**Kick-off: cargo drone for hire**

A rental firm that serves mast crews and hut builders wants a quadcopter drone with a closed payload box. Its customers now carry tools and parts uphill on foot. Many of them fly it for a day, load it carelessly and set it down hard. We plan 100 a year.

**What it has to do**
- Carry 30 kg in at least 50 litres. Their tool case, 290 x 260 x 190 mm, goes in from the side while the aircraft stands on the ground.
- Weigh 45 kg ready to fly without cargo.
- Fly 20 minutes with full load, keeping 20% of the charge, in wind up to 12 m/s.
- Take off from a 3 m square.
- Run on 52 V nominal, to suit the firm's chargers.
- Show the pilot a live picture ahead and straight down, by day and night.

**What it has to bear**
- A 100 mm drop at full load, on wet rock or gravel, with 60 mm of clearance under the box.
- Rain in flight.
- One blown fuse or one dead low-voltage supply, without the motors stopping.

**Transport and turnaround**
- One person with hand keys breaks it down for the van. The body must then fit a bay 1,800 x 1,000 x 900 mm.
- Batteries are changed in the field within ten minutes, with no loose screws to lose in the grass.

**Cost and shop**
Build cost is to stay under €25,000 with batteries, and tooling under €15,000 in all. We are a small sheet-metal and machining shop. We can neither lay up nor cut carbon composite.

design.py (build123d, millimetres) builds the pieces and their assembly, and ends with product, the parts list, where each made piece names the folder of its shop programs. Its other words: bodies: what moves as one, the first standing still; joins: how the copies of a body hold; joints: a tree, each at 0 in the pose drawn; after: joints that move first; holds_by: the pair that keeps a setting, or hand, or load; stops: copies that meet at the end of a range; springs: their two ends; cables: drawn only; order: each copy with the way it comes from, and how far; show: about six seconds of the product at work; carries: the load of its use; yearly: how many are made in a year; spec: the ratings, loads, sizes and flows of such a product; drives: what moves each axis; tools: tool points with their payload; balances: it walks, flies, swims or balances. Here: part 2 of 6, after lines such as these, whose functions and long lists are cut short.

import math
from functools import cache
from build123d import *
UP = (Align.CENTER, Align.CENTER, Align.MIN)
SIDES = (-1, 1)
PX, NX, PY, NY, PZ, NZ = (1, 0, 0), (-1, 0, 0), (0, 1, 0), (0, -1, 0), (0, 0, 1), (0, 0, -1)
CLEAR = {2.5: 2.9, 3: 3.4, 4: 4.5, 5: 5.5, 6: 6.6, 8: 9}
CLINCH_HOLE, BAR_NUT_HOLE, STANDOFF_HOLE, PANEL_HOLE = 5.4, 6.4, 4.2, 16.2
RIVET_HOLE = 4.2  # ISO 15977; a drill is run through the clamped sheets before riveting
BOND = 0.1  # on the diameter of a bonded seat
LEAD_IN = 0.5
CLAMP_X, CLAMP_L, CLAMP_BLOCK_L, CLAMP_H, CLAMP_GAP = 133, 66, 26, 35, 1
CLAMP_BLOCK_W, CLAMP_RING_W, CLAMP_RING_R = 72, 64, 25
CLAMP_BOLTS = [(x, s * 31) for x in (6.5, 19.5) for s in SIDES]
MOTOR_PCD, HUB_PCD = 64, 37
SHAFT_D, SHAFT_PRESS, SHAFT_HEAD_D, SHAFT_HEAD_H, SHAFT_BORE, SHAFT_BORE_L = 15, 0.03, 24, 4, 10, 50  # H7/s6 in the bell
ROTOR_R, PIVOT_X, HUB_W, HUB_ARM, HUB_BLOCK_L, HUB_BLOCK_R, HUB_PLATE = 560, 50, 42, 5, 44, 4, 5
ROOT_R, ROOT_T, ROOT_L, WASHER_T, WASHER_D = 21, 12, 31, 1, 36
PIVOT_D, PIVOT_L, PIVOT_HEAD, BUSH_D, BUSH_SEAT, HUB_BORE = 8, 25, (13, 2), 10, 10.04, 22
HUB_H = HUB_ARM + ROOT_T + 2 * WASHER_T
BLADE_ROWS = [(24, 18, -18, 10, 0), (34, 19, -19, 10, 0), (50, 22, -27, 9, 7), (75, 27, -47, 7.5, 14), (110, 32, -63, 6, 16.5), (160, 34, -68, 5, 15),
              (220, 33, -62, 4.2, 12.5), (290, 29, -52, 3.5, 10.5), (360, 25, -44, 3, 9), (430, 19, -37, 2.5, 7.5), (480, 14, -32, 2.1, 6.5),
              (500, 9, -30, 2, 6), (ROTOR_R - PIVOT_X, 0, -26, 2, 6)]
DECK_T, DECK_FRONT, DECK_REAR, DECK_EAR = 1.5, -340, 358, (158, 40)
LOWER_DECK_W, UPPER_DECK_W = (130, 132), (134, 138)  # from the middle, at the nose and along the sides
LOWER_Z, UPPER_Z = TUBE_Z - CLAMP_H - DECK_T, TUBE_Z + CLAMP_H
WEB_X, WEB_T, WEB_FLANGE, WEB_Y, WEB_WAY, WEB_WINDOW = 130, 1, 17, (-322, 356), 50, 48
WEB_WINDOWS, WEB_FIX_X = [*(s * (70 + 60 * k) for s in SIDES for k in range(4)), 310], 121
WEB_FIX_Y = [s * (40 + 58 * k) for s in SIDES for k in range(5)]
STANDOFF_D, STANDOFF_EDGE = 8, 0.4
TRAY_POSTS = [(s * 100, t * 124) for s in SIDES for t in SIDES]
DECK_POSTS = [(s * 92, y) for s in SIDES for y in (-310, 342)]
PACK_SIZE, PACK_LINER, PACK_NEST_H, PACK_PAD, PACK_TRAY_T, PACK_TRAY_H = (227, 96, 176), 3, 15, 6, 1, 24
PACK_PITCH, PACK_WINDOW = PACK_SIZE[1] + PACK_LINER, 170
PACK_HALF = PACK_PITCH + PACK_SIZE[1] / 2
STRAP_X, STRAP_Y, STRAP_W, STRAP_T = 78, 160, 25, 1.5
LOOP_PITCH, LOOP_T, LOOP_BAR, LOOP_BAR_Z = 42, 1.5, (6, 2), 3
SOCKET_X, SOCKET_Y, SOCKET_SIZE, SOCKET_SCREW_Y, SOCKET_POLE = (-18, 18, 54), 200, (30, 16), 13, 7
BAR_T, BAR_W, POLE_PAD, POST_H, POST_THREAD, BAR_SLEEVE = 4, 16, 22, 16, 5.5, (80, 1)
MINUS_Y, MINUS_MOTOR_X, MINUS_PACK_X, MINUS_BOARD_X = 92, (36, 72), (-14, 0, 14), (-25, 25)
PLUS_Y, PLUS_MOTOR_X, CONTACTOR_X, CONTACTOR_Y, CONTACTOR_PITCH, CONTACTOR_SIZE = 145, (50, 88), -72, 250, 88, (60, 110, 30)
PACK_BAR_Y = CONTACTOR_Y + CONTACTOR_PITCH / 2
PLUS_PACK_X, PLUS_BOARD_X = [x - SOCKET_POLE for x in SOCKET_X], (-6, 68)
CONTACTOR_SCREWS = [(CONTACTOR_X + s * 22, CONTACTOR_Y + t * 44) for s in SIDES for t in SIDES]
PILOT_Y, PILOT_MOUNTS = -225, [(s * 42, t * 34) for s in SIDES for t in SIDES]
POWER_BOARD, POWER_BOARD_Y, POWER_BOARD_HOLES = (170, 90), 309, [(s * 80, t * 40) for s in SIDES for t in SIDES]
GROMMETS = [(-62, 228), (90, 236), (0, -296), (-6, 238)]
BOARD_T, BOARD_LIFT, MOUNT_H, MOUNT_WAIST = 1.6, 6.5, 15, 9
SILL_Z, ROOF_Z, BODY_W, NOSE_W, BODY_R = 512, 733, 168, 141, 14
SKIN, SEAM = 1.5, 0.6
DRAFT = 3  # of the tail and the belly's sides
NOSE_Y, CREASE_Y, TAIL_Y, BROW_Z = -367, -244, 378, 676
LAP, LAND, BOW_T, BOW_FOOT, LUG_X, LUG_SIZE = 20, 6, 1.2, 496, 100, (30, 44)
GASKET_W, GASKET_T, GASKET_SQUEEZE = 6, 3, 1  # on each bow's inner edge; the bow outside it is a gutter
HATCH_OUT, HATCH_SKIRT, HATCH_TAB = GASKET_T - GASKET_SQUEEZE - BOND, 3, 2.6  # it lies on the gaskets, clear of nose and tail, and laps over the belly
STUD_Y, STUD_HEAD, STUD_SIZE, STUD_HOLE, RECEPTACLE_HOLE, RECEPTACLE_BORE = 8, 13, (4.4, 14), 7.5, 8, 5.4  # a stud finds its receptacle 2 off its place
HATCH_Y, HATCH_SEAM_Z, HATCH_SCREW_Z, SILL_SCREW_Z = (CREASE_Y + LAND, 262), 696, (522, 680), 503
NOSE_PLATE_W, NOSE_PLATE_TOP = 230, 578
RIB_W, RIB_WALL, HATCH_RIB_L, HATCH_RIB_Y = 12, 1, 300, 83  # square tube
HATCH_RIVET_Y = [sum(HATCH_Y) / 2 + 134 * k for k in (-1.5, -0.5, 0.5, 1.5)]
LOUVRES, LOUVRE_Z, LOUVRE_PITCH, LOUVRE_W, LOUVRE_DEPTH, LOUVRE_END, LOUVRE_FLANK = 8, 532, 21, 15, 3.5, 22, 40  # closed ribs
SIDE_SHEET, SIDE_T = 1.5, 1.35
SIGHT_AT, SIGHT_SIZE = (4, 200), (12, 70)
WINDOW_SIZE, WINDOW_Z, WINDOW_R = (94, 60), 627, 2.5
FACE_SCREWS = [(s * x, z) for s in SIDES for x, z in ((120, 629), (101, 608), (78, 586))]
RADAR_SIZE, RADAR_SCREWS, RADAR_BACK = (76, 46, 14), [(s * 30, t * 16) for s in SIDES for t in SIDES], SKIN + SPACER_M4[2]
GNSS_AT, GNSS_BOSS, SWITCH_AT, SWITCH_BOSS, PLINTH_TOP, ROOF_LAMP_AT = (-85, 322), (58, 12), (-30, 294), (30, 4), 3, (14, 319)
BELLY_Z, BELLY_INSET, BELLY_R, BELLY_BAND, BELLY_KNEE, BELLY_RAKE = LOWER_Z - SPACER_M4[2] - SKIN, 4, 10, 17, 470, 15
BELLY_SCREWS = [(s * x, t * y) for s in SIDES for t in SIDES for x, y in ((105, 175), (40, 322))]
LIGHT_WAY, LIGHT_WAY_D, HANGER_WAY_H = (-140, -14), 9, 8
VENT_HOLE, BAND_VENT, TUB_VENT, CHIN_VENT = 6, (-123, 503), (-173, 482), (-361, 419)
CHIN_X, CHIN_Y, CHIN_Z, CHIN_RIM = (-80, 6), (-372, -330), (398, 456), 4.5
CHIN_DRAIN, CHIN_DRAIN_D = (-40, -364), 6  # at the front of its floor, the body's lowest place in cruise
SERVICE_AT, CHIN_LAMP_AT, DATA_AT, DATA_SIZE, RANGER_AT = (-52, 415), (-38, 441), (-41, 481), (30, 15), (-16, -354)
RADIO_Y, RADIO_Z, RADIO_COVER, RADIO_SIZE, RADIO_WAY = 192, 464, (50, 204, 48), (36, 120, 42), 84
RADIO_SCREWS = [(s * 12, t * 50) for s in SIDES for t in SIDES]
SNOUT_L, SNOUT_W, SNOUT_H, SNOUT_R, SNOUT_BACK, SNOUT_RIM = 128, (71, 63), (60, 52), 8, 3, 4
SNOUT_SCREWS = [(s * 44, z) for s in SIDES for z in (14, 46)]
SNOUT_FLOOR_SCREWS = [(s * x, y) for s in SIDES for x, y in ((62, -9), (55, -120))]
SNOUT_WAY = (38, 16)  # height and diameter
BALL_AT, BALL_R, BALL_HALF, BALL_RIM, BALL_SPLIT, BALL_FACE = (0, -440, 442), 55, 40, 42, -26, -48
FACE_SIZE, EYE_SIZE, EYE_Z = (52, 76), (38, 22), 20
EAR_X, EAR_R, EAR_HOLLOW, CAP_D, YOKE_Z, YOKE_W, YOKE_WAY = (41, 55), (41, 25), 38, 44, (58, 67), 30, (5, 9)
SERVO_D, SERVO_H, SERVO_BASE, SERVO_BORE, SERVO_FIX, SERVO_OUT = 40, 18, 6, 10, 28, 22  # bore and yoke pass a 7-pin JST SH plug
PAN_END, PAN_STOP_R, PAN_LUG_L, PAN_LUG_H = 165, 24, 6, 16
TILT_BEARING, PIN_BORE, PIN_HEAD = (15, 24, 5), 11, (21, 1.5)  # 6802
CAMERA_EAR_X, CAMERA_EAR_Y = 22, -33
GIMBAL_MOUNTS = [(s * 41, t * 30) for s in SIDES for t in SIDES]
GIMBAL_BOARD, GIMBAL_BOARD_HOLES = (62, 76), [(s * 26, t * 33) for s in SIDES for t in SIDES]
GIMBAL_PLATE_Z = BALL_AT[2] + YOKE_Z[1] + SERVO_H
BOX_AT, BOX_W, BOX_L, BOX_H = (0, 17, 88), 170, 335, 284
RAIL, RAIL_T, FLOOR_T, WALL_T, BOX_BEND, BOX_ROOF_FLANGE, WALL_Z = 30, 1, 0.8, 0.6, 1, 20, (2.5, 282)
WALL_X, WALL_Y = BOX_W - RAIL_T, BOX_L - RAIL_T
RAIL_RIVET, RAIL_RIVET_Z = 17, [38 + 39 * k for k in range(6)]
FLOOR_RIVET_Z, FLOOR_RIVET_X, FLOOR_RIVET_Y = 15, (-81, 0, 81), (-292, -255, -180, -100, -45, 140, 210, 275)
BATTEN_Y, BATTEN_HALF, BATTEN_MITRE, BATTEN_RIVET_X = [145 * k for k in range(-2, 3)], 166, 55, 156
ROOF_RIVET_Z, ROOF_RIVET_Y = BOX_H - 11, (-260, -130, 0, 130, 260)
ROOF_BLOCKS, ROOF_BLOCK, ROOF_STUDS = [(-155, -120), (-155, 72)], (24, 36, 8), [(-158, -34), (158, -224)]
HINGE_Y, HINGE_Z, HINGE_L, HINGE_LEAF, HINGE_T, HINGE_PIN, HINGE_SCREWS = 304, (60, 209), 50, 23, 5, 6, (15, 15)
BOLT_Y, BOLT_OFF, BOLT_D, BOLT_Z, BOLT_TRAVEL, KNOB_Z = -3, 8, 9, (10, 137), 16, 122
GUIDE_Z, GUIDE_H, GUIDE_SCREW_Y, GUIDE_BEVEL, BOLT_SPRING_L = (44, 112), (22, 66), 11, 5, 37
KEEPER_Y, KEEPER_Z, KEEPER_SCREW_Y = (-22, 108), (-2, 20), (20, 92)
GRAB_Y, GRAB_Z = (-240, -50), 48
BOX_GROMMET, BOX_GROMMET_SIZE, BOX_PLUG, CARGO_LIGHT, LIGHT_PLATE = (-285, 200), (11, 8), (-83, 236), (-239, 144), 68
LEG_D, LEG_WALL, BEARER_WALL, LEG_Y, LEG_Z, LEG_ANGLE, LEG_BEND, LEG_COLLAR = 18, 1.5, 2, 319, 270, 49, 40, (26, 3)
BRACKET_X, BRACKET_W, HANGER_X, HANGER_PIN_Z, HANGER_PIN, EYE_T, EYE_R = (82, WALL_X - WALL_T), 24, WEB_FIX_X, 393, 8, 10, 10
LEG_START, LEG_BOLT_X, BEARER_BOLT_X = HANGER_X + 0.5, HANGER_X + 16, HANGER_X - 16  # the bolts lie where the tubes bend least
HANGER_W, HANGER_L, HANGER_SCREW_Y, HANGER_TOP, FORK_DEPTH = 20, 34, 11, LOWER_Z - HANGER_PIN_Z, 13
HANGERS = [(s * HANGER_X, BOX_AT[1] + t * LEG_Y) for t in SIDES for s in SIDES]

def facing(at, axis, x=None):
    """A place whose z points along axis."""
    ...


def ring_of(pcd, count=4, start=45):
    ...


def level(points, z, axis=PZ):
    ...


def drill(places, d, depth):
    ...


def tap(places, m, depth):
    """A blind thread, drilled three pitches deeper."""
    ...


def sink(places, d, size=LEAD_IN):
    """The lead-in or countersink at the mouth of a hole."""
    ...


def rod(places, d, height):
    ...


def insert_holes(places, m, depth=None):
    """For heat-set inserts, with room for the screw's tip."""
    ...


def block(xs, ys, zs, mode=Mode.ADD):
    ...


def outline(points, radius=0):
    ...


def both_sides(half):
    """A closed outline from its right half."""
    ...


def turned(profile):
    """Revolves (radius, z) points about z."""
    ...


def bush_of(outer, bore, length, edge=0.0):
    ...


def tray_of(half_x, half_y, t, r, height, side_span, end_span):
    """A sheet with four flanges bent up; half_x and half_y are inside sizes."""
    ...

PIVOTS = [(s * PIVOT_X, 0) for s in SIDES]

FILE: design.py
@cache
def make_hub():
    with BuildPart() as hub:
        with BuildSketch():
            SlotCenterToCenter(2 * PIVOT_X, HUB_W)
        extrude(amount=HUB_ARM)
        with BuildSketch():
            RectangleRounded(HUB_BLOCK_L, HUB_W, HUB_BLOCK_R)
        extrude(amount=HUB_H)
        drill(level(PIVOTS, HUB_ARM), PIVOT_D, HUB_ARM)
        drill(level(ring_of(HUB_PCD), HUB_H), CLEAR[8], HUB_H)
        drill(level([(0, 0)], HUB_H), HUB_BORE, HUB_H)
        drill(level([(0, 0)], 0, NZ), SHAFT_HEAD_D, SHAFT_HEAD_H + 0.5)
        sink(level([(0, 0)], 0, NZ), SHAFT_HEAD_D)
    return hub.part


@cache
def make_hub_plate():
    """With the hub's arm it holds each pivot in double shear, and it keeps the rain out of the hollow shaft."""
    with BuildPart() as plate:
        with BuildSketch():
            SlotCenterToCenter(2 * PIVOT_X, HUB_W)
            holes(ring_of(HUB_PCD), CLEAR[8])
            holes(PIVOTS, PIVOT_D)
        extrude(amount=HUB_PLATE)
        sink(level(PIVOTS, HUB_PLATE), PIVOT_D)
    return plate.part


@cache
def make_blade_washer():
    return bush_of(WASHER_D, PIVOT_D + 0.3, WASHER_T)


def aerofoil(row, hand, side):
    """The upper (side 1) or lower curve of a blade section, from the leading to the trailing edge."""
    x, lead, trail, thick, pitch = row
    chord, slope, points = lead - trail, math.tan(math.radians(pitch)), []
    for u in (0, 0.015, 0.07, 0.18, 0.35, 0.55, 0.75, 0.9, 0.975, 1):
        half = thick * 1.3 * math.sqrt(u) * (1 - u) + 0.7 * u * (1 - u ** 24) ** 0.5
        camber = chord * 0.12 * min(pitch / 8, 1) * u * (1 - u)
        y = lead - u * chord
        points.append(Vector(x, -hand * y, y * slope + camber + side * half))
    return Edge.make_spline(points, parameters=list(range(len(points))))


def blade_root():
    with BuildPart() as root:
        with BuildSketch() as plan:
            Circle(ROOT_R)
            Rectangle(ROOT_L, 2 * ROOT_R, align=(Align.MIN, Align.CENTER))
        extrude(plan.sketch, ROOT_T / 2, taper=2)
        mirror(about=Plane.XY)
    return root.part


def blade_skin(hand):
    return Solid.make_loft([Wire([aerofoil(row, hand, side) for side in SIDES]) for row in BLADE_ROWS])


def blade_of(hand):
    """Carbon-epoxy, bought to match the motor. At full speed it pulls 5.7 kN on its pivot, and its neck bears 100 MPa."""
    with BuildPart() as blade:
        add(blade_skin(hand))
        add(blade_root())
        drill(level([(0, 0)], ROOT_T / 2), BUSH_SEAT, ROOT_T)
    return blade.part


@cache
def make_blade_cw():
    return blade_of(1)


@cache
def make_blade_ccw():
    return blade_of(-1)


# A blade folds until its root meets the corner of the hub's block.
CORNER = Vector(HUB_BLOCK_L / 2 - HUB_BLOCK_R - PIVOT_X, HUB_W / 2 - HUB_BLOCK_R)
FOLD = round(math.degrees(math.atan2(CORNER.Y, CORNER.X) - math.asin((ROOT_R + HUB_BLOCK_R) / CORNER.length)), 1)


# ---------------------------------------------------------------- chassis

DECK_BOLTS = [(s * (CLAMP_X + x), y) for s in SIDES for x, y in CLAMP_BOLTS]
INSULATORS = [*((s * MINUS_MOTOR_X[1], MINUS_Y) for s in SIDES), *((s * PLUS_MOTOR_X[1], PLUS_Y) for s in SIDES), (PLUS_PACK_X[2], PACK_BAR_Y)]
HANGER_SCREWS = [(x, y + s * HANGER_SCREW_Y) for x, y in HANGERS for s in SIDES]
SOCKET_SCREWS = [(x, SOCKET_Y + s * SOCKET_SCREW_Y) for x in SOCKET_X for s in SIDES]
PILOT_FEET = [(x, PILOT_Y + y) for x, y in PILOT_MOUNTS]
POWER_BOARD_FEET = [(x, POWER_BOARD_Y + y) for x, y in POWER_BOARD_HOLES]
WEB_FIXES = [(s * WEB_FIX_X, y) for s in SIDES for y in WEB_FIX_Y]
PACK_LOOPS = [(s * STRAP_X, t * STRAP_Y) for s in SIDES for t in SIDES]


def loop_rivets(loops):
    return [(x + s * LOOP_PITCH / 2, y) for x, y in loops for s in SIDES]


def holes(points, d):
    with Locations(*points):
        Circle(d / 2, mode=Mode.SUBTRACT)


def windows(points, w, h, r):
    with Locations(*points):
        RectangleRounded(w, h, r, mode=Mode.SUBTRACT)


def deck_plan(nose, side):
    ear_x, ear_y = DECK_EAR
    with BuildSketch() as plan:
        add(outline(both_sides([(nose, DECK_FRONT), (side, DECK_FRONT + 40), (side, -ear_y - 20), (ear_x, -ear_y), (ear_x, ear_y), (side, ear_y + 20), (side, DECK_REAR)]), 4))
        holes(DECK_BOLTS, CLEAR[5])
        holes(TRAY_POSTS + DECK_POSTS, CLEAR[4])
    return plan.sketch


@cache
def make_lower_deck():
    with BuildPart() as deck:
        with BuildSketch():
            add(deck_plan(*LOWER_DECK_W))
            holes(INSULATORS + HANGER_SCREWS, CLEAR[5])
            holes(CONTACTOR_SCREWS, CLEAR[4])
            holes(BELLY_SCREWS, CLEAR[4])
            holes(WEB_FIXES, RIVET_HOLE)
            windows([(0, -108)], 178, 104, 14)
            windows([(0, -232)], 210, 96, 14)
            windows([(0, 106)], 108, 92, 14)
            windows([(-1, 281)], 70, 68, 12)
            windows([(0, 0)], 210, 84, 14)
            windows([(30, 200)], 132, 70, 14)  # the contactor sheds its heat into the deck beside it
            windows([(84, 287)], 46, 80, 12)
            windows([(0, -312)], 50, 32, 10)
            windows([(s * 66, -310) for s in SIDES], 30, 32, 10)
        extrude(amount=DECK_T)
    return deck.part


@cache
def make_upper_deck():
    with BuildPart() as deck:
        with BuildSketch():
            add(deck_plan(*UPPER_DECK_W))
            holes(SOCKET_SCREWS, CLEAR[3])
            holes(PILOT_FEET, CLEAR[4])
            holes(POWER_BOARD_FEET, STANDOFF_HOLE)
            holes(GROMMETS, 20)
            windows([(x, SOCKET_Y) for x in SOCKET_X], SOCKET_SIZE[0] + 0.6, SOCKET_SIZE[1] + 0.6, 2)
            holes(WEB_FIXES, CLEAR[3])
            holes(loop_rivets(PACK_LOOPS), RIVET_HOLE)
            windows([(s * 55, POWER_BOARD_Y - 3) for s in SIDES], 98, 54, 12)
            windows([(s * 48, -311) for s in SIDES], 52, 34, 12)
            windows([(0, y) for y in (-100, 0, 100)], PACK_WINDOW + 4, 84, 14)
            windows([(0, PILOT_Y)], 62, 104, 14)
            windows([(s * 80, PILOT_Y - 2) for s in SIDES], 52, 104, 12)
            windows([(-74, 192)], 62, 34, 12)
            windows([(92, 192)], 30, 34, 12)
            windows([(42, 248)], 52, 30, 12)
        extrude(amount=DECK_T)
    return deck.part


WEB_FLANGE_HOLES = [*((y, RIVET_HOLE) for y in WEB_FIX_Y), *((y, CLEAR[5]) for x, y in HANGER_SCREWS if x > 0)]


@cache
def make_side_web():
    """A channel from hanger to hanger, riveted to the lower deck and screwed to the upper; its x runs aft.
    Both flanges are alike, so that one piece serves both sides and a key reaches the hanger's screws from above."""
    with BuildPart() as web:
        with BuildSketch(Plane.YZ.offset(WEB_Y[0])):
            with Locations((0, WEB_FLANGE)):
                RectangleRounded(2 * CLAMP_H, 2 * WEB_FLANGE, 2 * WEB_T)
                RectangleRounded(2 * (CLAMP_H - WEB_T), 2 * (WEB_FLANGE - WEB_T), WEB_T, mode=Mode.SUBTRACT)
            Rectangle(2 * CLAMP_H, 2 * WEB_FLANGE, mode=Mode.INTERSECT)
        extrude(amount=WEB_Y[1] - WEB_Y[0])
        drill(level([(0, 0)], WEB_T), WEB_WAY, WEB_T)
        drill(level([(x, 0) for x in WEB_WINDOWS], WEB_T), WEB_WINDOW, WEB_T)
        for x, d in WEB_FLANGE_HOLES:
            drill([facing((x, CLAMP_H, WEB_X - WEB_FIX_X), PY)], d, 2 * CLAMP_H)
    return web.part


@cache
def make_standoff():
    with BuildPart() as standoff:
        Cylinder(STANDOFF_D / 2, 2 * CLAMP_H, align=UP)
        chamfer(standoff.edges().filter_by(GeomType.CIRCLE), STANDOFF_EDGE)
        tap([facing((0, 0, 0), NZ), Pos(0, 0, 2 * CLAMP_H)], 4, 10)
    return standoff.part


PACK_TRAY = (PACK_SIZE[0] / 2 + PACK_LINER, PACK_HALF + PACK_LINER, PACK_TRAY_T, PACK_TRAY_T, PACK_TRAY_H, PACK_HALF - 4, STRAP_X - STRAP_W / 2 - 4)
PACK_PLACES = [(0, k * PACK_PITCH) for k in (-1, 0, 1)]


@cache
def make_pack_tray():
    with BuildPart() as tray:
        add(tray_of(*PACK_TRAY))
        with BuildSketch():
            with Locations(*PACK_PLACES):
                RectangleRounded(PACK_WINDOW, 82, 14)
            with Locations(*TRAY_POSTS):
                Circle(CLEAR[4] / 2)
        extrude(amount=PACK_TRAY_T, mode=Mode.SUBTRACT)
    return tray.part


@cache
def make_pack_pad():
    with BuildPart() as pad:
        with BuildSketch():
            RectangleRounded(2 * PACK_TRAY[0] - 3, 2 * PACK_TRAY[1] - 3, 3)
            holes(TRAY_POSTS, 11)
            windows([(0, 0)], PACK_WINDOW + 4, 2 * PACK_HALF - 16, 8)
        extrude(amount=PACK_PAD)
    return pad.part


@cache
def make_pack_nest():
    """Lines the tray and parts the packs; it gives where they are large or swell."""
    with BuildPart() as nest:
        with BuildSketch():
            RectangleRounded(2 * PACK_TRAY[0] - BOND, 2 * PACK_TRAY[1] - BOND, 3)
            windows(PACK_PLACES, *PACK_SIZE[:2], 3)
        extrude(amount=PACK_NEST_H)
    return nest.part


@cache
def make_pilot_tray():
    with BuildPart() as tray:
        with BuildSketch():
            RectangleRounded(102, 104, 9)
            holes(PILOT_MOUNTS, CLEAR[4])
            holes(PILOT_SCREWS, CLEAR[3])
            windows([(0, 0)], 22, 56, 8)
        extrude(amount=DECK_T)
    return tray.part


PILOT_SCREWS = [(s * 20, t * 40) for s in SIDES for t in SIDES]
MINUS_TAPS = [(x, MINUS_Y) for x in (-MINUS_MOTOR_X[0], *MINUS_PACK_X, MINUS_MOTOR_X[0], *MINUS_BOARD_X)]
PLUS_TAPS = [(s * PLUS_MOTOR_X[0], PLUS_Y) for s in SIDES]
PACK_TAPS = [(x, PACK_BAR_Y) for x in (*PLUS_PACK_X[:2], *PLUS_BOARD_X)]
CONTACTOR_POLES = [(CONTACTOR_X, CONTACTOR_Y + s * CONTACTOR_PITCH / 2) for s in SIDES]


def busbar_of(strips, nuts, clear, pole=None):
    with BuildPart() as bar:
        with BuildSketch():
            for a, b in strips:
                with Locations(((a[0] + b[0]) / 2, (a[1] + b[1]) / 2)):
                    RectangleRounded(abs(b[0] - a[0]) + BAR_W, abs(b[1] - a[1]) + BAR_W, 3)
            if pole:
                with Locations(pole):
                    RectangleRounded(POLE_PAD, POLE_PAD, 3)
                holes([pole], CLEAR[8])
            holes(nuts, BAR_NUT_HOLE)
            holes(clear, CLEAR[5])
        extrude(amount=BAR_T)
    return bar.part


@cache
def make_minus_bar():
    return busbar_of([INSULATORS[:2]], MINUS_TAPS, INSULATORS[:2])


@cache
def make_motor_bar():
    return busbar_of([INSULATORS[2:4], ((CONTACTOR_X, PLUS_Y), CONTACTOR_POLES[0])], PLUS_TAPS, INSULATORS[2:4], CONTACTOR_POLES[0])


@cache
def make_pack_bar():
    return busbar_of([(CONTACTOR_POLES[1], PACK_TAPS[-1])], PACK_TAPS, INSULATORS[4:], CONTACTOR_POLES[1])


def board_of(size, screws, way=0):
    with BuildPart() as board:
        with BuildSketch():
            RectangleRounded(*size, 3)
            holes(screws, 3.2)
            if way:
                holes([(0, 0)], way)
        extrude(amount=BOARD_T)
    return board.part


@cache
def make_power_board():
    return board_of(POWER_BOARD, POWER_BOARD_HOLES)


@cache
def make_gimbal_board():
    return board_of(GIMBAL_BOARD, GIMBAL_BOARD_HOLES, SERVO_BORE + 2)


# ---------------------------------------------------------------- canopy and belly (drawn where they stand)


def rounded_body(plan, side, radius):
    """What a plan (x, y) and a side view (y, z) share, grown by radius all round."""
    with BuildPart() as core:
        extrude(outline(plan), 2000, both=True)
        extrude(Plane.YZ * outline(side), 2000, both=True, mode=Mode.INTERSECT)
        offset(amount=radius, kind=Kind.ARC)
    return core.part


# The body's corners, BODY_R inside its skin
CORE_W, CORE_TOP, CORE_FRONT, CORE_REAR, TAIL_CREASE = BODY_W - BODY_R, ROOF_Z - BODY_R, NOSE_Y + BODY_R, TAIL_Y - BODY_R, HATCH_Y[1] + LAND
LEAN = math.tan(math.radians(DRAFT))
TAIL_TAPER = (CORE_REAR - TAIL_CREASE) * LEAN
CORE_PLAN = [(NOSE_W - BODY_R, CORE_FRONT), (CORE_W, CREASE_Y), (CORE_W, TAIL_CREASE), (CORE_W - TAIL_TAPER, CORE_REAR)]
CORE_ROOF = [(CORE_FRONT, BROW_Z - BODY_R), (CREASE_Y, CORE_TOP), (TAIL_CREASE, CORE_TOP), (CORE_REAR, CORE_TOP - TAIL_TAPER)]


@cache
def canopy(inset):
    with BuildPart() as body:
        add(rounded_body(both_sides(CORE_PLAN), [*CORE_ROOF, (CORE_REAR, SILL_Z - 30), (CORE_FRONT, SILL_Z - 30)], BODY_R - inset))
        split(bisect_by=Plane.XY.offset(SILL_Z))
    return body.part


def arch(inset, t, foot):
    """The canopy's cross section, t thick, from the height foot up."""
    with BuildSketch() as section:
        for depth, mode in ((inset, Mode.ADD), (inset + t, Mode.SUBTRACT)):
            RectangleRounded(2 * (BODY_W - depth), 2 * (ROOF_Z - depth), BODY_R - depth, mode=mode)
        with Locations((0, foot)):
            Rectangle(4 * BODY_W, ROOF_Z, align=(Align.CENTER, Align.MIN), mode=Mode.INTERSECT)
    return section.sketch


BOW_INSET = SKIN + BOND
BOW_HOLES = [*(facing((s * BODY_W, STUD_Y, z), (s, 0, 0)) for z in (SILL_SCREW_Z, *HATCH_SCREW_Z) for s in SIDES), Pos(0, STUD_Y, ROOF_Z)]


@cache
def make_hatch_bow():
    """Bonded into nose or tail at y < 0; the hatch lies on the rest, and its feet are screwed to the belly."""
    with BuildPart() as bow:
        extrude(Plane.XZ.offset(LAND) * arch(BOW_INSET, BOW_T, BOW_FOOT), LAND + LAP, dir=PY)
        drill(BOW_HOLES[:2], CLINCH_HOLE, 5)
        drill(BOW_HOLES[2:], RECEPTACLE_HOLE, 5)
    return bow.part


@cache
def make_hatch_gasket():
    """Stuck on a bow inside its studs, from sill to sill; drawn at its free thickness."""
    with BuildPart() as gasket:
        extrude(Plane.XZ.offset(1 - LAP) * arch(BOW_INSET - GASKET_T, GASKET_T, SILL_Z), GASKET_W, dir=NY)
    return gasket.part


@cache
def make_sill_lug():
    with BuildPart() as lug:
        with BuildSketch():
            with Locations((0, BOW_FOOT - SILL_SCREW_Z)):
                RectangleRounded(*LUG_SIZE, 4, align=(Align.CENTER, Align.MIN))
            holes([(0, 0)], CLINCH_HOLE)
        extrude(amount=BOW_T)
    return lug.part


def on_face(points, inset=0):
    return [facing((x, NOSE_Y + inset, z), NY) for x, z in points]


END_SCREWS = [facing((s * LUG_X, y, SILL_SCREW_Z), (0, way, 0), (-way, 0, 0)) for y, way in ((NOSE_Y, -1), (TAIL_Y, 1)) for s in SIDES]
NOSE_SCREWS = FACE_SCREWS + [(x, SILL_Z + z) for x, z in SNOUT_SCREWS]


@cache
def make_nose_plate():
    """Bonded behind the nose's face: it takes the snout's load to the belly. Its y is the height."""
    with BuildPart() as plate:
        with BuildSketch():
            add(outline(both_sides([(NOSE_PLATE_W / 2, BOW_FOOT), (NOSE_PLATE_W / 2, NOSE_PLATE_TOP)]), 4))
            holes([(s * LUG_X, SILL_SCREW_Z) for s in SIDES], CLINCH_HOLE)
            holes([(x, SILL_Z + z) for x, z in SNOUT_SCREWS], CLEAR[4])
            holes([(0, SILL_Z + SNOUT_WAY[0])], 2 * SNOUT_WAY[1])  # the plastic edges guide the cable
            windows([(s * 82, 544) for s in SIDES], 44, 46, 8)
        extrude(amount=BOW_T)
    return plate.part


@cache
def make_nose():
    with BuildPart() as nose:
        add(canopy(0))
        add(canopy(SKIN), mode=Mode.SUBTRACT)
        split(bisect_by=Plane.XZ.offset(SEAM - HATCH_Y[0]))
        with BuildSketch(Plane.XZ.offset(-NOSE_Y)):
            with Locations((0, WINDOW_Z)):
                RectangleRounded(*WINDOW_SIZE, WINDOW_R)
        extrude(amount=-SKIN, mode=Mode.SUBTRACT)
        drill(on_face(NOSE_SCREWS), CLEAR[4], SKIN)
        drill(on_face([(0, SILL_Z + SNOUT_WAY[0])]), SNOUT_WAY[1], SKIN)
    return nose.part


LOUVRE_ZS = [LOUVRE_Z + k * LOUVRE_PITCH for k in range(LOUVRES)]


def louvres(inset, y0, y1, side=1):
    """The side's grooves as solids, for the face that lies inset behind x = 0."""
    grow = inset * math.tan(math.radians(LOUVRE_FLANK / 2)) + 1 / math.tan(math.radians(LOUVRE_FLANK))
    with BuildPart() as grooves:
        with BuildSketch(Plane.YZ.offset(side * (1 - inset))):
            with Locations(*[((y0 + y1) / 2, z) for z in LOUVRE_ZS]):
                SlotOverall(y1 - y0 + 2 * grow, LOUVRE_W + 2 * grow)
        extrude(amount=-side * (LOUVRE_DEPTH + 1), taper=90 - LOUVRE_FLANK)
    return grooves.part


def tail_louvres(inset):
    """They run out round the rear corners."""
    return [Pos(s * BODY_W, TAIL_CREASE) * Rot(0, 0, s * DRAFT) * louvres(inset, 5, TAIL_Y - TAIL_CREASE + 20, s) for s in SIDES]


def on_tail(point):
    return Pos(point[0], point[1], ROOF_Z - (point[1] - TAIL_CREASE) * LEAN) * Rot(-DRAFT, 0, 0)


TAIL_HOLES = [(GNSS_AT, 24), (SWITCH_AT, 22), (ROOF_LAMP_AT, 8.2)]


@cache
def make_tail():
    with BuildPart() as tail:
        for inset, mode in ((0, Mode.ADD), (SKIN, Mode.SUBTRACT)):
            with BuildPart(mode=mode):
                add(canopy(inset))
                add(tail_louvres(inset), mode=Mode.SUBTRACT)
        split(bisect_by=Plane.XZ.offset(-SEAM - HATCH_Y[1]), keep=Keep.BOTTOM)
        for point, d in TAIL_HOLES:
            drill([on_tail(point) * Pos(0, 0, 1)], d, SKIN + 2)
    return tail.part


def plinth_of(d, height, hole):
    """Bonded on the tail's sloping roof; its top is level."""
    with BuildPart() as plinth:
        with Locations((0, 0, -2)):
            Cone(d / 2 + 0.5, d / 2 - height / 4, height + 2, align=UP)
        split(bisect_by=Plane.XY.rotated((-DRAFT, 0, 0)))
        drill([Pos(0, 0, height - PLINTH_TOP)], max(22, d - 18), height)
        drill([Pos(0, 0, height)], hole, PLINTH_TOP)
    return plinth.part


@cache
def make_antenna_plinth():
    return plinth_of(*GNSS_BOSS, 12.4)


@cache
def make_switch_plinth():
    return plinth_of(*SWITCH_BOSS, PANEL_HOLE)


HATCH_RIVET_Z, HATCH_W, HATCH_TOP = HATCH_SEAM_Z + 11, BODY_W + HATCH_OUT, ROOF_Z + HATCH_OUT

STUD_YS = (HATCH_Y[0] + STUD_Y, HATCH_Y[1] - STUD_Y)


@cache
def make_hatch_roof():
    """Its corners are bent hot over a form. Four tabs close the sides' notches over the gaskets."""
    with BuildPart() as roof:
        extrude(Plane.XZ.offset(-HATCH_Y[0]) * arch(-HATCH_OUT, SKIN, HATCH_SEAM_Z), HATCH_Y[1] - HATCH_Y[0], dir=PY)
        for y, way in zip(HATCH_Y, (PY, NY)):
            extrude(Plane.XZ.offset(-y) * arch(-HATCH_OUT, SKIN, HATCH_SEAM_Z - HATCH_TAB), LAP, dir=way)
        drill([facing((HATCH_W, y, HATCH_RIVET_Z), PX) for y in HATCH_RIVET_Y], RIVET_HOLE, 2 * HATCH_W)
        drill(level([(0, y) for y in STUD_YS], HATCH_TOP), STUD_HOLE, SKIN)
        with BuildSketch(Plane.XY.offset(HATCH_TOP)):
            with Locations(SIGHT_AT):
                SlotOverall(SIGHT_SIZE[1], SIGHT_SIZE[0], rotation=90)
        extrude(amount=-SKIN, mode=Mode.SUBTRACT)
    return roof.part


def rib_of(length):
    """A square tube along x."""
    with BuildPart() as rib:
        with BuildSketch(Plane.YZ):
            RectangleRounded(RIB_W, RIB_W, 2 * RIB_WALL)
            RectangleRounded(RIB_W - 2 * RIB_WALL, RIB_W - 2 * RIB_WALL, RIB_WALL, mode=Mode.SUBTRACT)
        extrude(amount=length / 2, both=True)
    return rib.part


@cache
def make_hatch_rib():
    return rib_of(HATCH_RIB_L)


HATCH_MID, HATCH_HALF = sum(HATCH_Y) / 2, (HATCH_Y[1] - HATCH_Y[0]) / 2
SIDE_TOP = ROOF_Z - BODY_R - 1
SIDE_SCREWS = [(s * (HATCH_HALF - STUD_Y), z) for s in SIDES for z in HATCH_SCREW_Z]
SIDE_RIVETS = [(y - HATCH_MID, HATCH_RIVET_Z) for y in HATCH_RIVET_Y]


def side_form(inset, margin=0.0):
    """All that lies behind the hatch side's outer (inset 0) or inner face; its top is joggled in under the roof."""
    x, slide = -inset, inset * math.tan(math.radians(22.5))
    low, high, step = SILL_Z - HATCH_SKIRT - margin, SIDE_TOP + margin, HATCH_SEAM_Z - SKIN - SEAM - slide
    with BuildPart() as form:
        section = outline([(-20, low), (x, low), (x, step), (x - SKIN, step + SKIN), (x - SKIN, high), (-20, high)])
        extrude(Plane.XZ * section, HATCH_HALF + margin, both=True)
        add(louvres(inset, LOUVRE_END - HATCH_HALF, HATCH_HALF - LOUVRE_END), mode=Mode.SUBTRACT)
    return form.part


def bow_notches():
    """The joggle stops short of the bows."""
    with BuildSketch() as notches:
        with Locations(*[(s * HATCH_HALF, HATCH_SEAM_Z - 3) for s in SIDES]):
            RectangleRounded(2 * LAP + 5, 32, 2.5, align=(Align.CENTER, Align.MIN))
    return notches.sketch


@cache
def make_hatch_side():
    """Its outer face lies on x = 0; both sides are alike."""
    with BuildPart() as side:
        add(side_form(0))
        add(side_form(SIDE_T), mode=Mode.SUBTRACT)
        with BuildSketch(Plane.YZ):
            with Locations(*SIDE_SCREWS):
                Circle(STUD_HOLE / 2)
            with Locations(*SIDE_RIVETS):
                Circle(RIVET_HOLE / 2)
            add(bow_notches())
        extrude(amount=-10, mode=Mode.SUBTRACT)
    return side.part


def pane_of(size, radius):
    with BuildPart() as pane:
        with BuildSketch():
            RectangleRounded(*size, radius) if radius else SlotOverall(*size)
        extrude(amount=2)
    return pane.part


@cache
def make_nose_window():
    return pane_of((WINDOW_SIZE[0] + 10, WINDOW_SIZE[1] + 10), 4)


@cache
def make_sight_glass():
    """Shows the pack plugs through the hatch."""
    return pane_of((SIGHT_SIZE[1] + 10, SIGHT_SIZE[0] + 10), 0)


@cache
def make_radar_bracket():
    with BuildPart() as bracket:
        with BuildSketch():
            add(outline(both_sides([(86, 574), (132, 622), (132, 640), (60, 640), (44, 654)]), 5))
            holes(FACE_SCREWS, CLEAR[4])
            holes([(x, WINDOW_Z + z) for x, z in RADAR_SCREWS], CLEAR[3])
            holes([(0, WINDOW_Z)], 22)
            windows([(0, 590)], 110, 16, 7)
            windows([(s * 66, 618) for s in SIDES], 44, 26, 8)
        extrude(amount=1.5)
    return bracket.part


def sill_plan(inset):
    with BuildSketch() as plan:
        add(outline(both_sides(CORE_PLAN)))
        offset(amount=BODY_R - inset)
    return plan.sketch


BELLY_TOP, BELLY_W = SILL_Z - SEAM, BODY_W - BELLY_INSET
BAND_FOOT = BELLY_TOP - BELLY_BAND


def tapered(plan, z, depth, angle):
    """Narrows downward from the height z."""
    with BuildPart() as body:
        extrude(Pos(0, 0, -z) * plan, depth, taper=angle)
        mirror(about=Plane.XY, mode=Mode.REPLACE)
    return body.part


@cache
def tub(inset):
    """The belly below its band; its sides lean in."""
    low = BELLY_Z + BELLY_R
    side = [(CORE_FRONT + BELLY_RAKE, low), (TAIL_Y, low), (TAIL_Y, 2 * BELLY_KNEE - low), (CORE_FRONT - BELLY_RAKE, 2 * BELLY_KNEE - low)]
    with BuildPart() as body:
        add(tapered(outline(both_sides(CORE_PLAN)), BAND_FOOT, BAND_FOOT - BELLY_Z, DRAFT))
        extrude(Plane.YZ * outline(side), BODY_W, both=True, mode=Mode.INTERSECT)
        offset(amount=BELLY_R - inset, kind=Kind.ARC)
    return body.part


def belly(inset):
    step = BAND_FOOT + inset * math.tan(math.radians(22.5))
    with BuildPart() as body:
        add(tub(inset))
        extrude(Pos(0, 0, step) * sill_plan(inset), BELLY_TOP - step, dir=PZ)
        add(tapered(sill_plan(inset), step, BELLY_INSET + 2, 45))
    return body.part


def on_tub(point, way):
    """On a leaning wall of the belly; point is where the band's foot would put it."""
    out, z = Vector(way), point[2]
    return facing(Vector(point) - out * (BAND_FOOT - z) * LEAN, (way[0], way[1], -LEAN))


RADIO_AT = [on_tub((s * BELLY_W, RADIO_Y, RADIO_Z), (s, 0, 0)) * Rot(0, 0, -90) for s in SIDES]  # y runs aft
DATA_PLACE = on_tub((DATA_AT[0], NOSE_Y + BELLY_INSET, DATA_AT[1]), NY)
SILL_SCREWS = [*(facing((s * BODY_W, y, SILL_SCREW_Z), (s, 0, 0)) for y in STUD_YS for s in SIDES), *END_SCREWS]
BELLY_VENTS = [at for s in SIDES for at in (facing((s * BODY_W, *BAND_VENT), (s, 0, 0)), on_tub((s * BELLY_W, *TUB_VENT), (s, 0, 0)))]
BELLY_HOLES = [(SILL_SCREWS, CLEAR[4]), ([at * Pos(x, y) for at in RADIO_AT for x, y in RADIO_SCREWS], CLEAR[3]), ([at * Pos(0, -RADIO_WAY) for at in RADIO_AT], 18), ([DATA_PLACE], 12.4),
               (BELLY_VENTS, VENT_HOLE)]
CLAMP_CUT = (CLAMP_RING_W + 4, LOWER_Z - 1)  # width and foot of the cut-out round a body clamp


def chin_way():
    with BuildSketch() as way:
        with Locations((sum(CHIN_X) / 2, CHIN_Y[1] - CHIN_RIM)):
            RectangleRounded(CHIN_X[1] - CHIN_X[0] - 2 * CHIN_RIM, 60, 5.5, align=(Align.CENTER, Align.MAX))
    return way.sketch


def hanger_ways():
    with BuildSketch() as ways:
        with Locations(*HANGERS):
            RectangleRounded(HANGER_W + 4, HANGER_L + 4, 3.5)
    return ways.sketch


@cache
def make_belly():
    with BuildPart() as shell:
        add(belly(0))
        add(belly(SKIN), mode=Mode.SUBTRACT)
        block((-BODY_W - 1, BODY_W + 1), (-CLAMP_CUT[0] / 2, CLAMP_CUT[0] / 2), (CLAMP_CUT[1], SILL_Z), Mode.SUBTRACT)
        extrude(Pos(0, 0, CHIN_Z[1] - CHIN_RIM) * chin_way(), 60, dir=NZ, mode=Mode.SUBTRACT)
        extrude(Pos(0, 0, BELLY_Z) * hanger_ways(), HANGER_WAY_H, dir=PZ, mode=Mode.SUBTRACT)
        drill(level(BELLY_SCREWS, BELLY_Z, NZ), CLEAR[4], SKIN)
        drill(level([LIGHT_WAY], BELLY_Z, NZ), LIGHT_WAY_D, SKIN)
        for places, d in BELLY_HOLES:
            drill([at * Pos(0, 0, 1) for at in places], d, SKIN + 2)
    return shell.part


def chin_body(inset):
    with BuildPart() as box:
        block((CHIN_X[0] + inset, CHIN_X[1] - inset), (CHIN_Y[0] + inset, CHIN_Y[1] - inset), (CHIN_Z[0] + inset, CHIN_Z[1] - inset))
        fillet(box.edges(), 4 - inset)
    return box.part


RANGER_SCREWS = [(RANGER_AT[0] + s * 11, RANGER_AT[1]) for s in SIDES]


@cache
def make_chin():
    """Bonded over the opening in the belly's front edge."""
    with BuildPart() as chin:
        add(chin_body(0))
        with BuildPart(mode=Mode.SUBTRACT):
            add(chin_body(SKIN))
            add(tub(-2), mode=Mode.SUBTRACT)
            with BuildPart():
                add(chin_body(SKIN))
                extrude(Pos(0, 0, CHIN_Z[1] - CHIN_RIM) * chin_way(), 60, dir=NZ, mode=Mode.INTERSECT)
        add(tub(-BOND), mode=Mode.SUBTRACT)
        drill([facing((SERVICE_AT[0], CHIN_Y[0], SERVICE_AT[1]), NY)], PANEL_HOLE, SKIN)
        drill([facing((CHIN_LAMP_AT[0], CHIN_Y[0], CHIN_LAMP_AT[1]), NY)], 8.2, SKIN)
        drill([facing((CHIN_X[0], *CHIN_VENT), NX)], VENT_HOLE, SKIN)
        drill(level([RANGER_AT], CHIN_Z[0], NZ), 14, SKIN)
        drill(level(RANGER_SCREWS, CHIN_Z[0], NZ), CLEAR[3], SKIN)
        drill(level([CHIN_DRAIN], CHIN_Z[0], NZ), CHIN_DRAIN_D, SKIN)
    return chin.part


RADIO_COVER_SCREWS = [(0, s * 50) for s in SIDES]
RADIO_VENTS = [facing((0, s * RADIO_COVER[1] / 2, 34), (0, s, 0)) for s in SIDES]


@cache
def make_radio_cover():
    w, length, h = RADIO_COVER
    with BuildPart() as cover:
        for inset, mode in ((0, Mode.ADD), (SKIN, Mode.SUBTRACT)):
            with BuildPart(mode=mode) as shell:
                Box(w - 2 * inset, length - 2 * inset, h - inset, align=UP)
                fillet(shell.edges().filter_by(lambda e: e.center().Z > 1), 8 - inset)
        rod(level(RADIO_COVER_SCREWS, RADIO_SIZE[2]), 10, h - RADIO_SIZE[2] - 1)
        drill(level(RADIO_COVER_SCREWS, h), CLEAR[3], h)
        drill(RADIO_VENTS, VENT_HOLE, SKIN)
    return cover.part


# ---------------------------------------------------------------- snout and gimbal

PAN_Y = BALL_AT[1] - NOSE_Y  # in the snout, whose origin is on the nose's face at the sill
MOUNT_Z = GIMBAL_PLATE_Z + DECK_T + MOUNT_H - SILL_Z


def snout_plan():
    return both_sides([(SNOUT_W[1] - SNOUT_R, SNOUT_R - SNOUT_L), (SNOUT_W[0] - SNOUT_R, 10)])


def snout_body(inset):
    side = [(SNOUT_R - SNOUT_L, -20), (10, -20), (10, SNOUT_H[0] - SNOUT_R), (SNOUT_R - SNOUT_L, SNOUT_H[1] - SNOUT_R)]
    with BuildPart() as body:
        add(rounded_body(snout_plan(), side, SNOUT_R - inset))
        split(bisect_by=Plane.XY)
        split(bisect_by=Plane.XZ.offset(SNOUT_BACK if inset else 0))
    return body.part


SNOUT_SEATS = [facing((x, 0, z), PY) for x, z in SNOUT_SCREWS]


@cache
def make_snout():
    mounts = [(x, PAN_Y + y) for x, y in GIMBAL_MOUNTS]
    with BuildPart() as snout:
        add(snout_body(0))
        with BuildSketch(Plane.XZ) as rim:
            Rectangle(2 * (SNOUT_W[0] + SNOUT_RIM), SNOUT_H[0] + SNOUT_RIM, align=(Align.CENTER, Align.MIN))
            fillet(rim.vertices().group_by(Axis.Y)[-1], SNOUT_R)
        extrude(amount=SNOUT_BACK)
        add(snout_body(SKIN), mode=Mode.SUBTRACT)
        with BuildPart():
            rod(level(mounts, MOUNT_Z), 14, 30)
            rod(level(SNOUT_FLOOR_SCREWS, 2), 13, 9)
            rod([at * Pos(0, 0, -11) for at in SNOUT_SEATS], 10, 10)
            add(snout_body(SKIN / 2), mode=Mode.INTERSECT)
        insert_holes(level(mounts, MOUNT_Z, NZ), 4, 11)
        insert_holes(level(SNOUT_FLOOR_SCREWS, 2, NZ), 3, 7.5)
        insert_holes(SNOUT_SEATS, 4)
        drill([facing((0, 0, SNOUT_WAY[0]), PY)], SNOUT_WAY[1], SNOUT_BACK)
    return snout.part


@cache
def make_snout_floor():
    with BuildPart() as floor:
        with BuildSketch():
            add(outline(snout_plan()))
            offset(amount=SNOUT_R - SKIN - SEAM)
            split(bisect_by=Plane.XZ.offset(SNOUT_BACK + SEAM))
            holes(SNOUT_FLOOR_SCREWS, CLEAR[3])
            holes([(0, PAN_Y)], 2 * PAN_STOP_R + PAN_LUG_L + 4)
            holes([(x, PAN_Y + y) for x, y in GIMBAL_MOUNTS], 8)  # for a key: the gimbal comes out with this floor
        extrude(amount=2)
    return floor.part


@cache
def make_gimbal_plate():
    with BuildPart() as plate:
        with BuildSketch():
            RectangleRounded(100, 80, 9)
            holes(GIMBAL_MOUNTS, CLEAR[4])
            holes([*GIMBAL_BOARD_HOLES, (0, PAN_STOP_R)], STANDOFF_HOLE)
            holes(ring_of(SERVO_FIX), CLEAR[2.5])
            holes([(0, 0)], SERVO_BORE + 10)  # well clear of the leads
            windows([(s * 34, 0) for s in SIDES], 18, 36, 6)
        extrude(amount=DECK_T)
    return plate.part


def ball_body(inset):
    half, rim, (w, h) = BALL_HALF - inset, BALL_RIM - inset / 2, FACE_SIZE
    with BuildPart() as ball:
        with BuildSketch():
            with BuildLine():
                ThreePointArc((-half, rim), (0, BALL_R - inset), (half, rim))
                Polyline((half, rim), (half, 0), (-half, 0), (-half, rim))
            make_face()
        revolve(axis=Axis.X)
        block((-BALL_R, BALL_R), (-BALL_R, BALL_FACE + inset), (-BALL_R, BALL_R), Mode.SUBTRACT)
    return ball.part


def face_body(inset):
    """The front of the ball, raised to a flat round its two windows."""
    with BuildPart() as face:
        for y, grow in ((BALL_SPLIT, 9), (BALL_FACE + inset, 0)):
            with BuildSketch(Plane.XZ.offset(-y)):
                RectangleRounded(FACE_SIZE[0] + 2 * (grow - inset), FACE_SIZE[1] + 2 * (grow - inset), 22 + grow - inset)
        loft()
        add(ball_body(inset))
        split(bisect_by=Plane.XZ.offset(-BALL_SPLIT))
    return face.part


TILT_FLOOR = SERVO_H - EAR_X[0]  # where the tilt motor's rotor bears on the ball


@cache
def make_ball_shell():
    bore, outer, width = TILT_BEARING
    with BuildPart() as shell:
        add(ball_body(0))
        add(ball_body(SKIN), mode=Mode.SUBTRACT)
        split(bisect_by=Plane.XZ.offset(-BALL_SPLIT), keep=Keep.BOTTOM)
        for inset, ys in ((SKIN / 2, (BALL_SPLIT, BALL_SPLIT + 2)), (SKIN + 0.2, (BALL_SPLIT - 3, BALL_SPLIT))):
            with BuildPart():
                add(ball_body(inset))
                add(ball_body(SKIN + 1.7), mode=Mode.SUBTRACT)
                block((-BALL_R, BALL_R), ys, (-BALL_R, BALL_R), Mode.INTERSECT)
        rod([facing((1 - BALL_HALF, 0, 0), PX)], SERVO_D + 6, BALL_HALF + TILT_FLOOR + 1.5)
        drill([facing((-BALL_HALF, 0, 0), NX)], SERVO_D + 2, BALL_HALF + TILT_FLOOR)
        seat = facing((TILT_FLOOR, 0, 0), NX)
        drill([seat * Pos(x, y) for x, y in ring_of(SERVO_OUT)], CLEAR[2.5], 3)
        rod([facing((BALL_HALF - width - 2, 0, 0), PX)], outer + 7, width + 1)
        drill([facing((BALL_HALF, 0, 0), PX)], outer + BOND, width)
        drill([facing((BALL_HALF, 0, 0), PX)], outer - 2.4, width + 2)
        sink([facing((BALL_HALF, 0, 0), PX)], outer + BOND)
    return shell.part


CAMERA_SEATS = [facing((s * CAMERA_EAR_X, CAMERA_EAR_Y, 0), PY) for s in SIDES]


@cache
def make_ball_face():
    with BuildPart() as face:
        add(face_body(0))
        add(face_body(SKIN), mode=Mode.SUBTRACT)
        rod([at * Pos(0, 0, BALL_FACE + 1 - CAMERA_EAR_Y) for at in CAMERA_SEATS], 8, CAMERA_EAR_Y - BALL_FACE - 1)
        insert_holes(CAMERA_SEATS, 3, 7.5)
        for grow, start, depth, mode in ((3, 1, 2.5, Mode.ADD), (0.4, 0, 2, Mode.SUBTRACT), (-3, 0, 4, Mode.SUBTRACT)):
            with BuildSketch(Plane.XZ.offset(-BALL_FACE - start)):
                with Locations((0, -EYE_Z), (0, EYE_Z)):
                    SlotOverall(EYE_SIZE[0] + grow, EYE_SIZE[1] + grow)
            extrude(amount=-depth, mode=mode)
    return face.part


@cache
def make_camera_window():
    return pane_of(EYE_SIZE, 0)


YOKE_LANE = (sum(EAR_X) / 2, sum(YOKE_Z) / 2)  # x and z of the cable channel
PAN_LUG_W = 2 * PAN_STOP_R * math.sin(math.radians(PAN_END)) - STANDOFF_HOLE  # it meets the stop under the gimbal plate from both sides


@cache
def make_yoke():
    (inner, outer), (low, high), (lane_x, lane_z) = EAR_X, YOKE_Z, YOKE_LANE
    with BuildPart() as yoke:
        with BuildSketch(Plane.XZ) as frame:
            add(outline(both_sides([(outer - 1, 0), (outer - 1, high)])))
            fillet(frame.vertices().group_by(Axis.Y)[-1], 16)
            with Locations((0, low / 2 - 10)):
                RectangleRounded(2 * inner, low + 20, 5, mode=Mode.SUBTRACT)
        extrude(amount=YOKE_W / 2, both=True)
        rod([Pos(0, 0, low)], SERVO_D, high - low)
        lug_x, lug_y = (-PAN_LUG_W / 2, PAN_LUG_W / 2), (-PAN_STOP_R - PAN_LUG_L / 2, PAN_LUG_L / 2 - PAN_STOP_R)
        block(lug_x, (lug_y[0], 0), (low, high))
        block(lug_x, lug_y, (high, high + PAN_LUG_H))
        with BuildSketch() as ears:
            with BuildLine():
                RadiusArc((inner, EAR_R[0]), (outer, EAR_R[1]), 36)
                Polyline((outer, EAR_R[1]), (outer, 0), (inner, 0), (inner, EAR_R[0]))
            make_face()
            mirror(about=Plane.YZ)
        revolve(axis=Axis.X)
        with BuildLine(Plane.XZ) as lane:
            FilletPolyline(*both_sides([(lane_x, 0), (lane_x, lane_z)]), radius=10)
        with BuildSketch() as way:
            with Locations((lane_x, 0)):
                RectangleRounded(*YOKE_WAY, 2)
        sweep(way.sketch, lane.line, mode=Mode.SUBTRACT)
        ends = [facing((s * outer, 0, 0), (s, 0, 0)) for s in SIDES]
        drill(ends, EAR_HOLLOW, outer - inner - 3)
        drill(ends, CAP_D + 0.4, 2)
        drill([ends[0] * Pos(x, y) for x, y in ring_of(SERVO_FIX)], CLEAR[2.5], outer - inner)
        drill(ends[:1], SERVO_BORE + 2, outer - inner)
        drill(ends[1:], TILT_BEARING[0] + BOND, outer - inner)
        drill(level([(0, 0)], high), SERVO_BORE + 2, high - lane_z + 2)
        drill(level(ring_of(SERVO_OUT), high), CLEAR[2.5], high - low)
        drill(level(ring_of(SERVO_OUT), low, NZ), 5, 2.5)
    return yoke.part


@cache
def make_ear_cap():
    with BuildPart() as cap:
        Cylinder(CAP_D / 2, 2.5, align=UP)
        chamfer(cap.edges().group_by(Axis.Z)[-1], 0.5)
    return cap.part


PIN_L = EAR_X[0] + 3 - BALL_HALF + TILT_BEARING[2]


@cache
def make_tilt_pin():
    """Hollow, for the camera's lead."""
    r, bore, head = TILT_BEARING[0] / 2, PIN_BORE / 2, PIN_HEAD[0] / 2
    with BuildPart() as pin:
        turned([(bore, -PIN_L), (r - LEAD_IN, -PIN_L), (r, LEAD_IN - PIN_L), (r, 0), (head, 0), (head, PIN_HEAD[1]), (bore, PIN_HEAD[1])])
    return pin.part


# ---------------------------------------------------------------- cargo box and legs (from the middle of the box's underside)


def on_side(s, points, x=BOX_W):
    return [facing((s * x, y, z), (s, 0, 0)) for y, z in points]


def on_end(s, points, y=BOX_L):
    return [facing((x, s * y, z), (0, s, 0)) for x, z in points]


def hinge_holes(side):
    return [(HINGE_Y + side * HINGE_SCREWS[0], z + t * HINGE_SCREWS[1]) for z in HINGE_Z for t in SIDES]


END_RAIL_RIVETS = [(s * (BOX_W - RAIL_RIVET), z) for s in SIDES for z in RAIL_RIVET_Z]
END_FLOOR_RIVETS = [(x, FLOOR_RIVET_Z) for x in FLOOR_RIVET_X]
SIDE_ROOF_RIVETS = [(y, ROOF_RIVET_Z) for y in ROOF_RIVET_Y]
KEEPER_SCREWS = [(y, FLOOR_RIVET_Z - 3) for y in KEEPER_SCREW_Y]
GRAB_SCREWS = [(y, GRAB_Z) for y in GRAB_Y]
CARGO_LIGHT_SCREWS = [(CARGO_LIGHT[0], CARGO_LIGHT[1] + s * 25) for s in SIDES]
GUIDE_SCREWS = [(BOLT_Y + GUIDE_SCREW_Y, z + t) for z, h in zip(GUIDE_Z, GUIDE_H) for t in (5, h - 5)]
LEG_HOLES = [(s * LEG_Y, LEG_Z) for s in SIDES]
LEG_BOLTS, BEARER_BOLTS = ([(s * x, t * LEG_Y) for t in SIDES for s in SIDES] for x in (LEG_BOLT_X, BEARER_BOLT_X))


def side_floor_rivets(s):
    return [(y, FLOOR_RIVET_Z) for y in (*FLOOR_RIVET_Y, *((20, 80) if s > 0 else ()))]


def rail_rivet_zs(hinged):
    """On a side of the box; the hinges' screws stand in for the rivets that they cover."""
    return [z for z in RAIL_RIVET_Z if not hinged or all(abs(z - h) > HINGE_L / 2 + 5 for h in HINGE_Z)]


def side_rail_rivets(s):
    return [(t * LEG_Y, z) for t in SIDES for z in rail_rivet_zs(s < 0 < t)]


STAY_Z = sorted({*RAIL_RIVET_Z[-2:], *(z for y, z in hinge_holes(1)[2:])})  # the rivets, or at the hinge its screws, that hold a bracket's stay
CARGO_LOOPS = [(0, y) for y in (BATTEN_Y[0], BATTEN_Y[-1])]
BATTEN_RIVETS = [(s * BATTEN_RIVET_X, y) for s in SIDES for y in BATTEN_Y]


FLOOR_TRAY, ROOF_TRAY = ((WALL_X, WALL_Y, t, BOX_BEND, height, BOX_L - RAIL - 0.5, BOX_W - RAIL - 0.5) for t, height in ((FLOOR_T, RAIL), (WALL_T, BOX_ROOF_FLANGE)))
FLOOR_HOLES = [*((at, RIVET_HOLE) for s in SIDES for at in on_side(s, side_floor_rivets(s)) + on_end(s, END_FLOOR_RIVETS)), *((at, CLEAR[4]) for at in on_side(-1, KEEPER_SCREWS))]
ROOF_HOLES = [(at, RIVET_HOLE) for s in SIDES for at in on_side(s, [(y, BOX_H - z) for y, z in SIDE_ROOF_RIVETS])]


@cache
def make_box_floor():
    with BuildPart() as floor:
        add(tray_of(*FLOOR_TRAY))
        for at, d in FLOOR_HOLES:
            drill([at], d, RAIL_T)
        drill(level(BATTEN_RIVETS + loop_rivets(CARGO_LOOPS), FLOOR_T), RIVET_HOLE, FLOOR_T)
    return floor.part


BATTEN_HOLES = level([(s * x, 0) for s in SIDES for x in (BATTEN_RIVET_X, LOOP_PITCH / 2)], RIB_W / 2)


@cache
def make_floor_batten():
    """Bonded and riveted under the floor, so that the cargo slides on smooth sheet; it takes the weight to the floor's flanges."""
    run = RIB_W * math.tan(math.radians(BATTEN_MITRE))
    with BuildPart() as batten:
        add(rib_of(2 * BATTEN_HALF))
        extrude(Plane.XZ * outline(both_sides([(BATTEN_HALF - run, -RIB_W / 2), (BATTEN_HALF, RIB_W / 2)])), RIB_W, both=True, mode=Mode.INTERSECT)
        drill(BATTEN_HOLES, RIVET_HOLE, 2 * RIB_WALL)
    return batten.part


@cache
def make_box_roof():
    """Drawn upside down, as it is bent."""
    with BuildPart() as roof:
        add(tray_of(*ROOF_TRAY))
        for at, d in ROOF_HOLES:
            drill([at], d, RAIL_T)
        with BuildSketch():
            with Locations(*LEG_BOLTS):
                Circle(CLEAR[6] / 2)
            with Locations(*BEARER_BOLTS):
                Circle(CLEAR[5] / 2)
            with Locations(*[(x, -y) for x, y in ROOF_STUDS]):
                Circle(CLEAR[4] / 2)
            with Locations(*[(s * HANGER_X, t * LEG_Y) for s in SIDES for t in SIDES]):
                Rectangle(EYE_T + 1, 2 * EYE_R + 1)
        extrude(amount=WALL_T, mode=Mode.SUBTRACT)
    return roof.part


@cache
def make_roof_block():
    """A bumper between the box and the belly."""
    return case_of(ROOF_BLOCK, 4)


def wall_of(half, rivets, screws=(), rounds=(), opening=None):
    """A flat wall; its y is the height in the box."""
    with BuildPart() as wall:
        with BuildSketch():
            add(outline(both_sides([(half, WALL_Z[0]), (half, WALL_Z[1])]), 1))
            holes(rivets, RIVET_HOLE)
            for points, d in ((screws, CLEAR[4]), *rounds):
                if points:
                    holes(points, d)
            if opening:
                add(opening, mode=Mode.SUBTRACT)
        extrude(amount=WALL_T)
    return wall.part


@cache
def make_front_wall():
    return wall_of(WALL_X - WALL_T - 0.2, END_RAIL_RIVETS + END_FLOOR_RIVETS, rounds=[([BOX_PLUG], 16)])
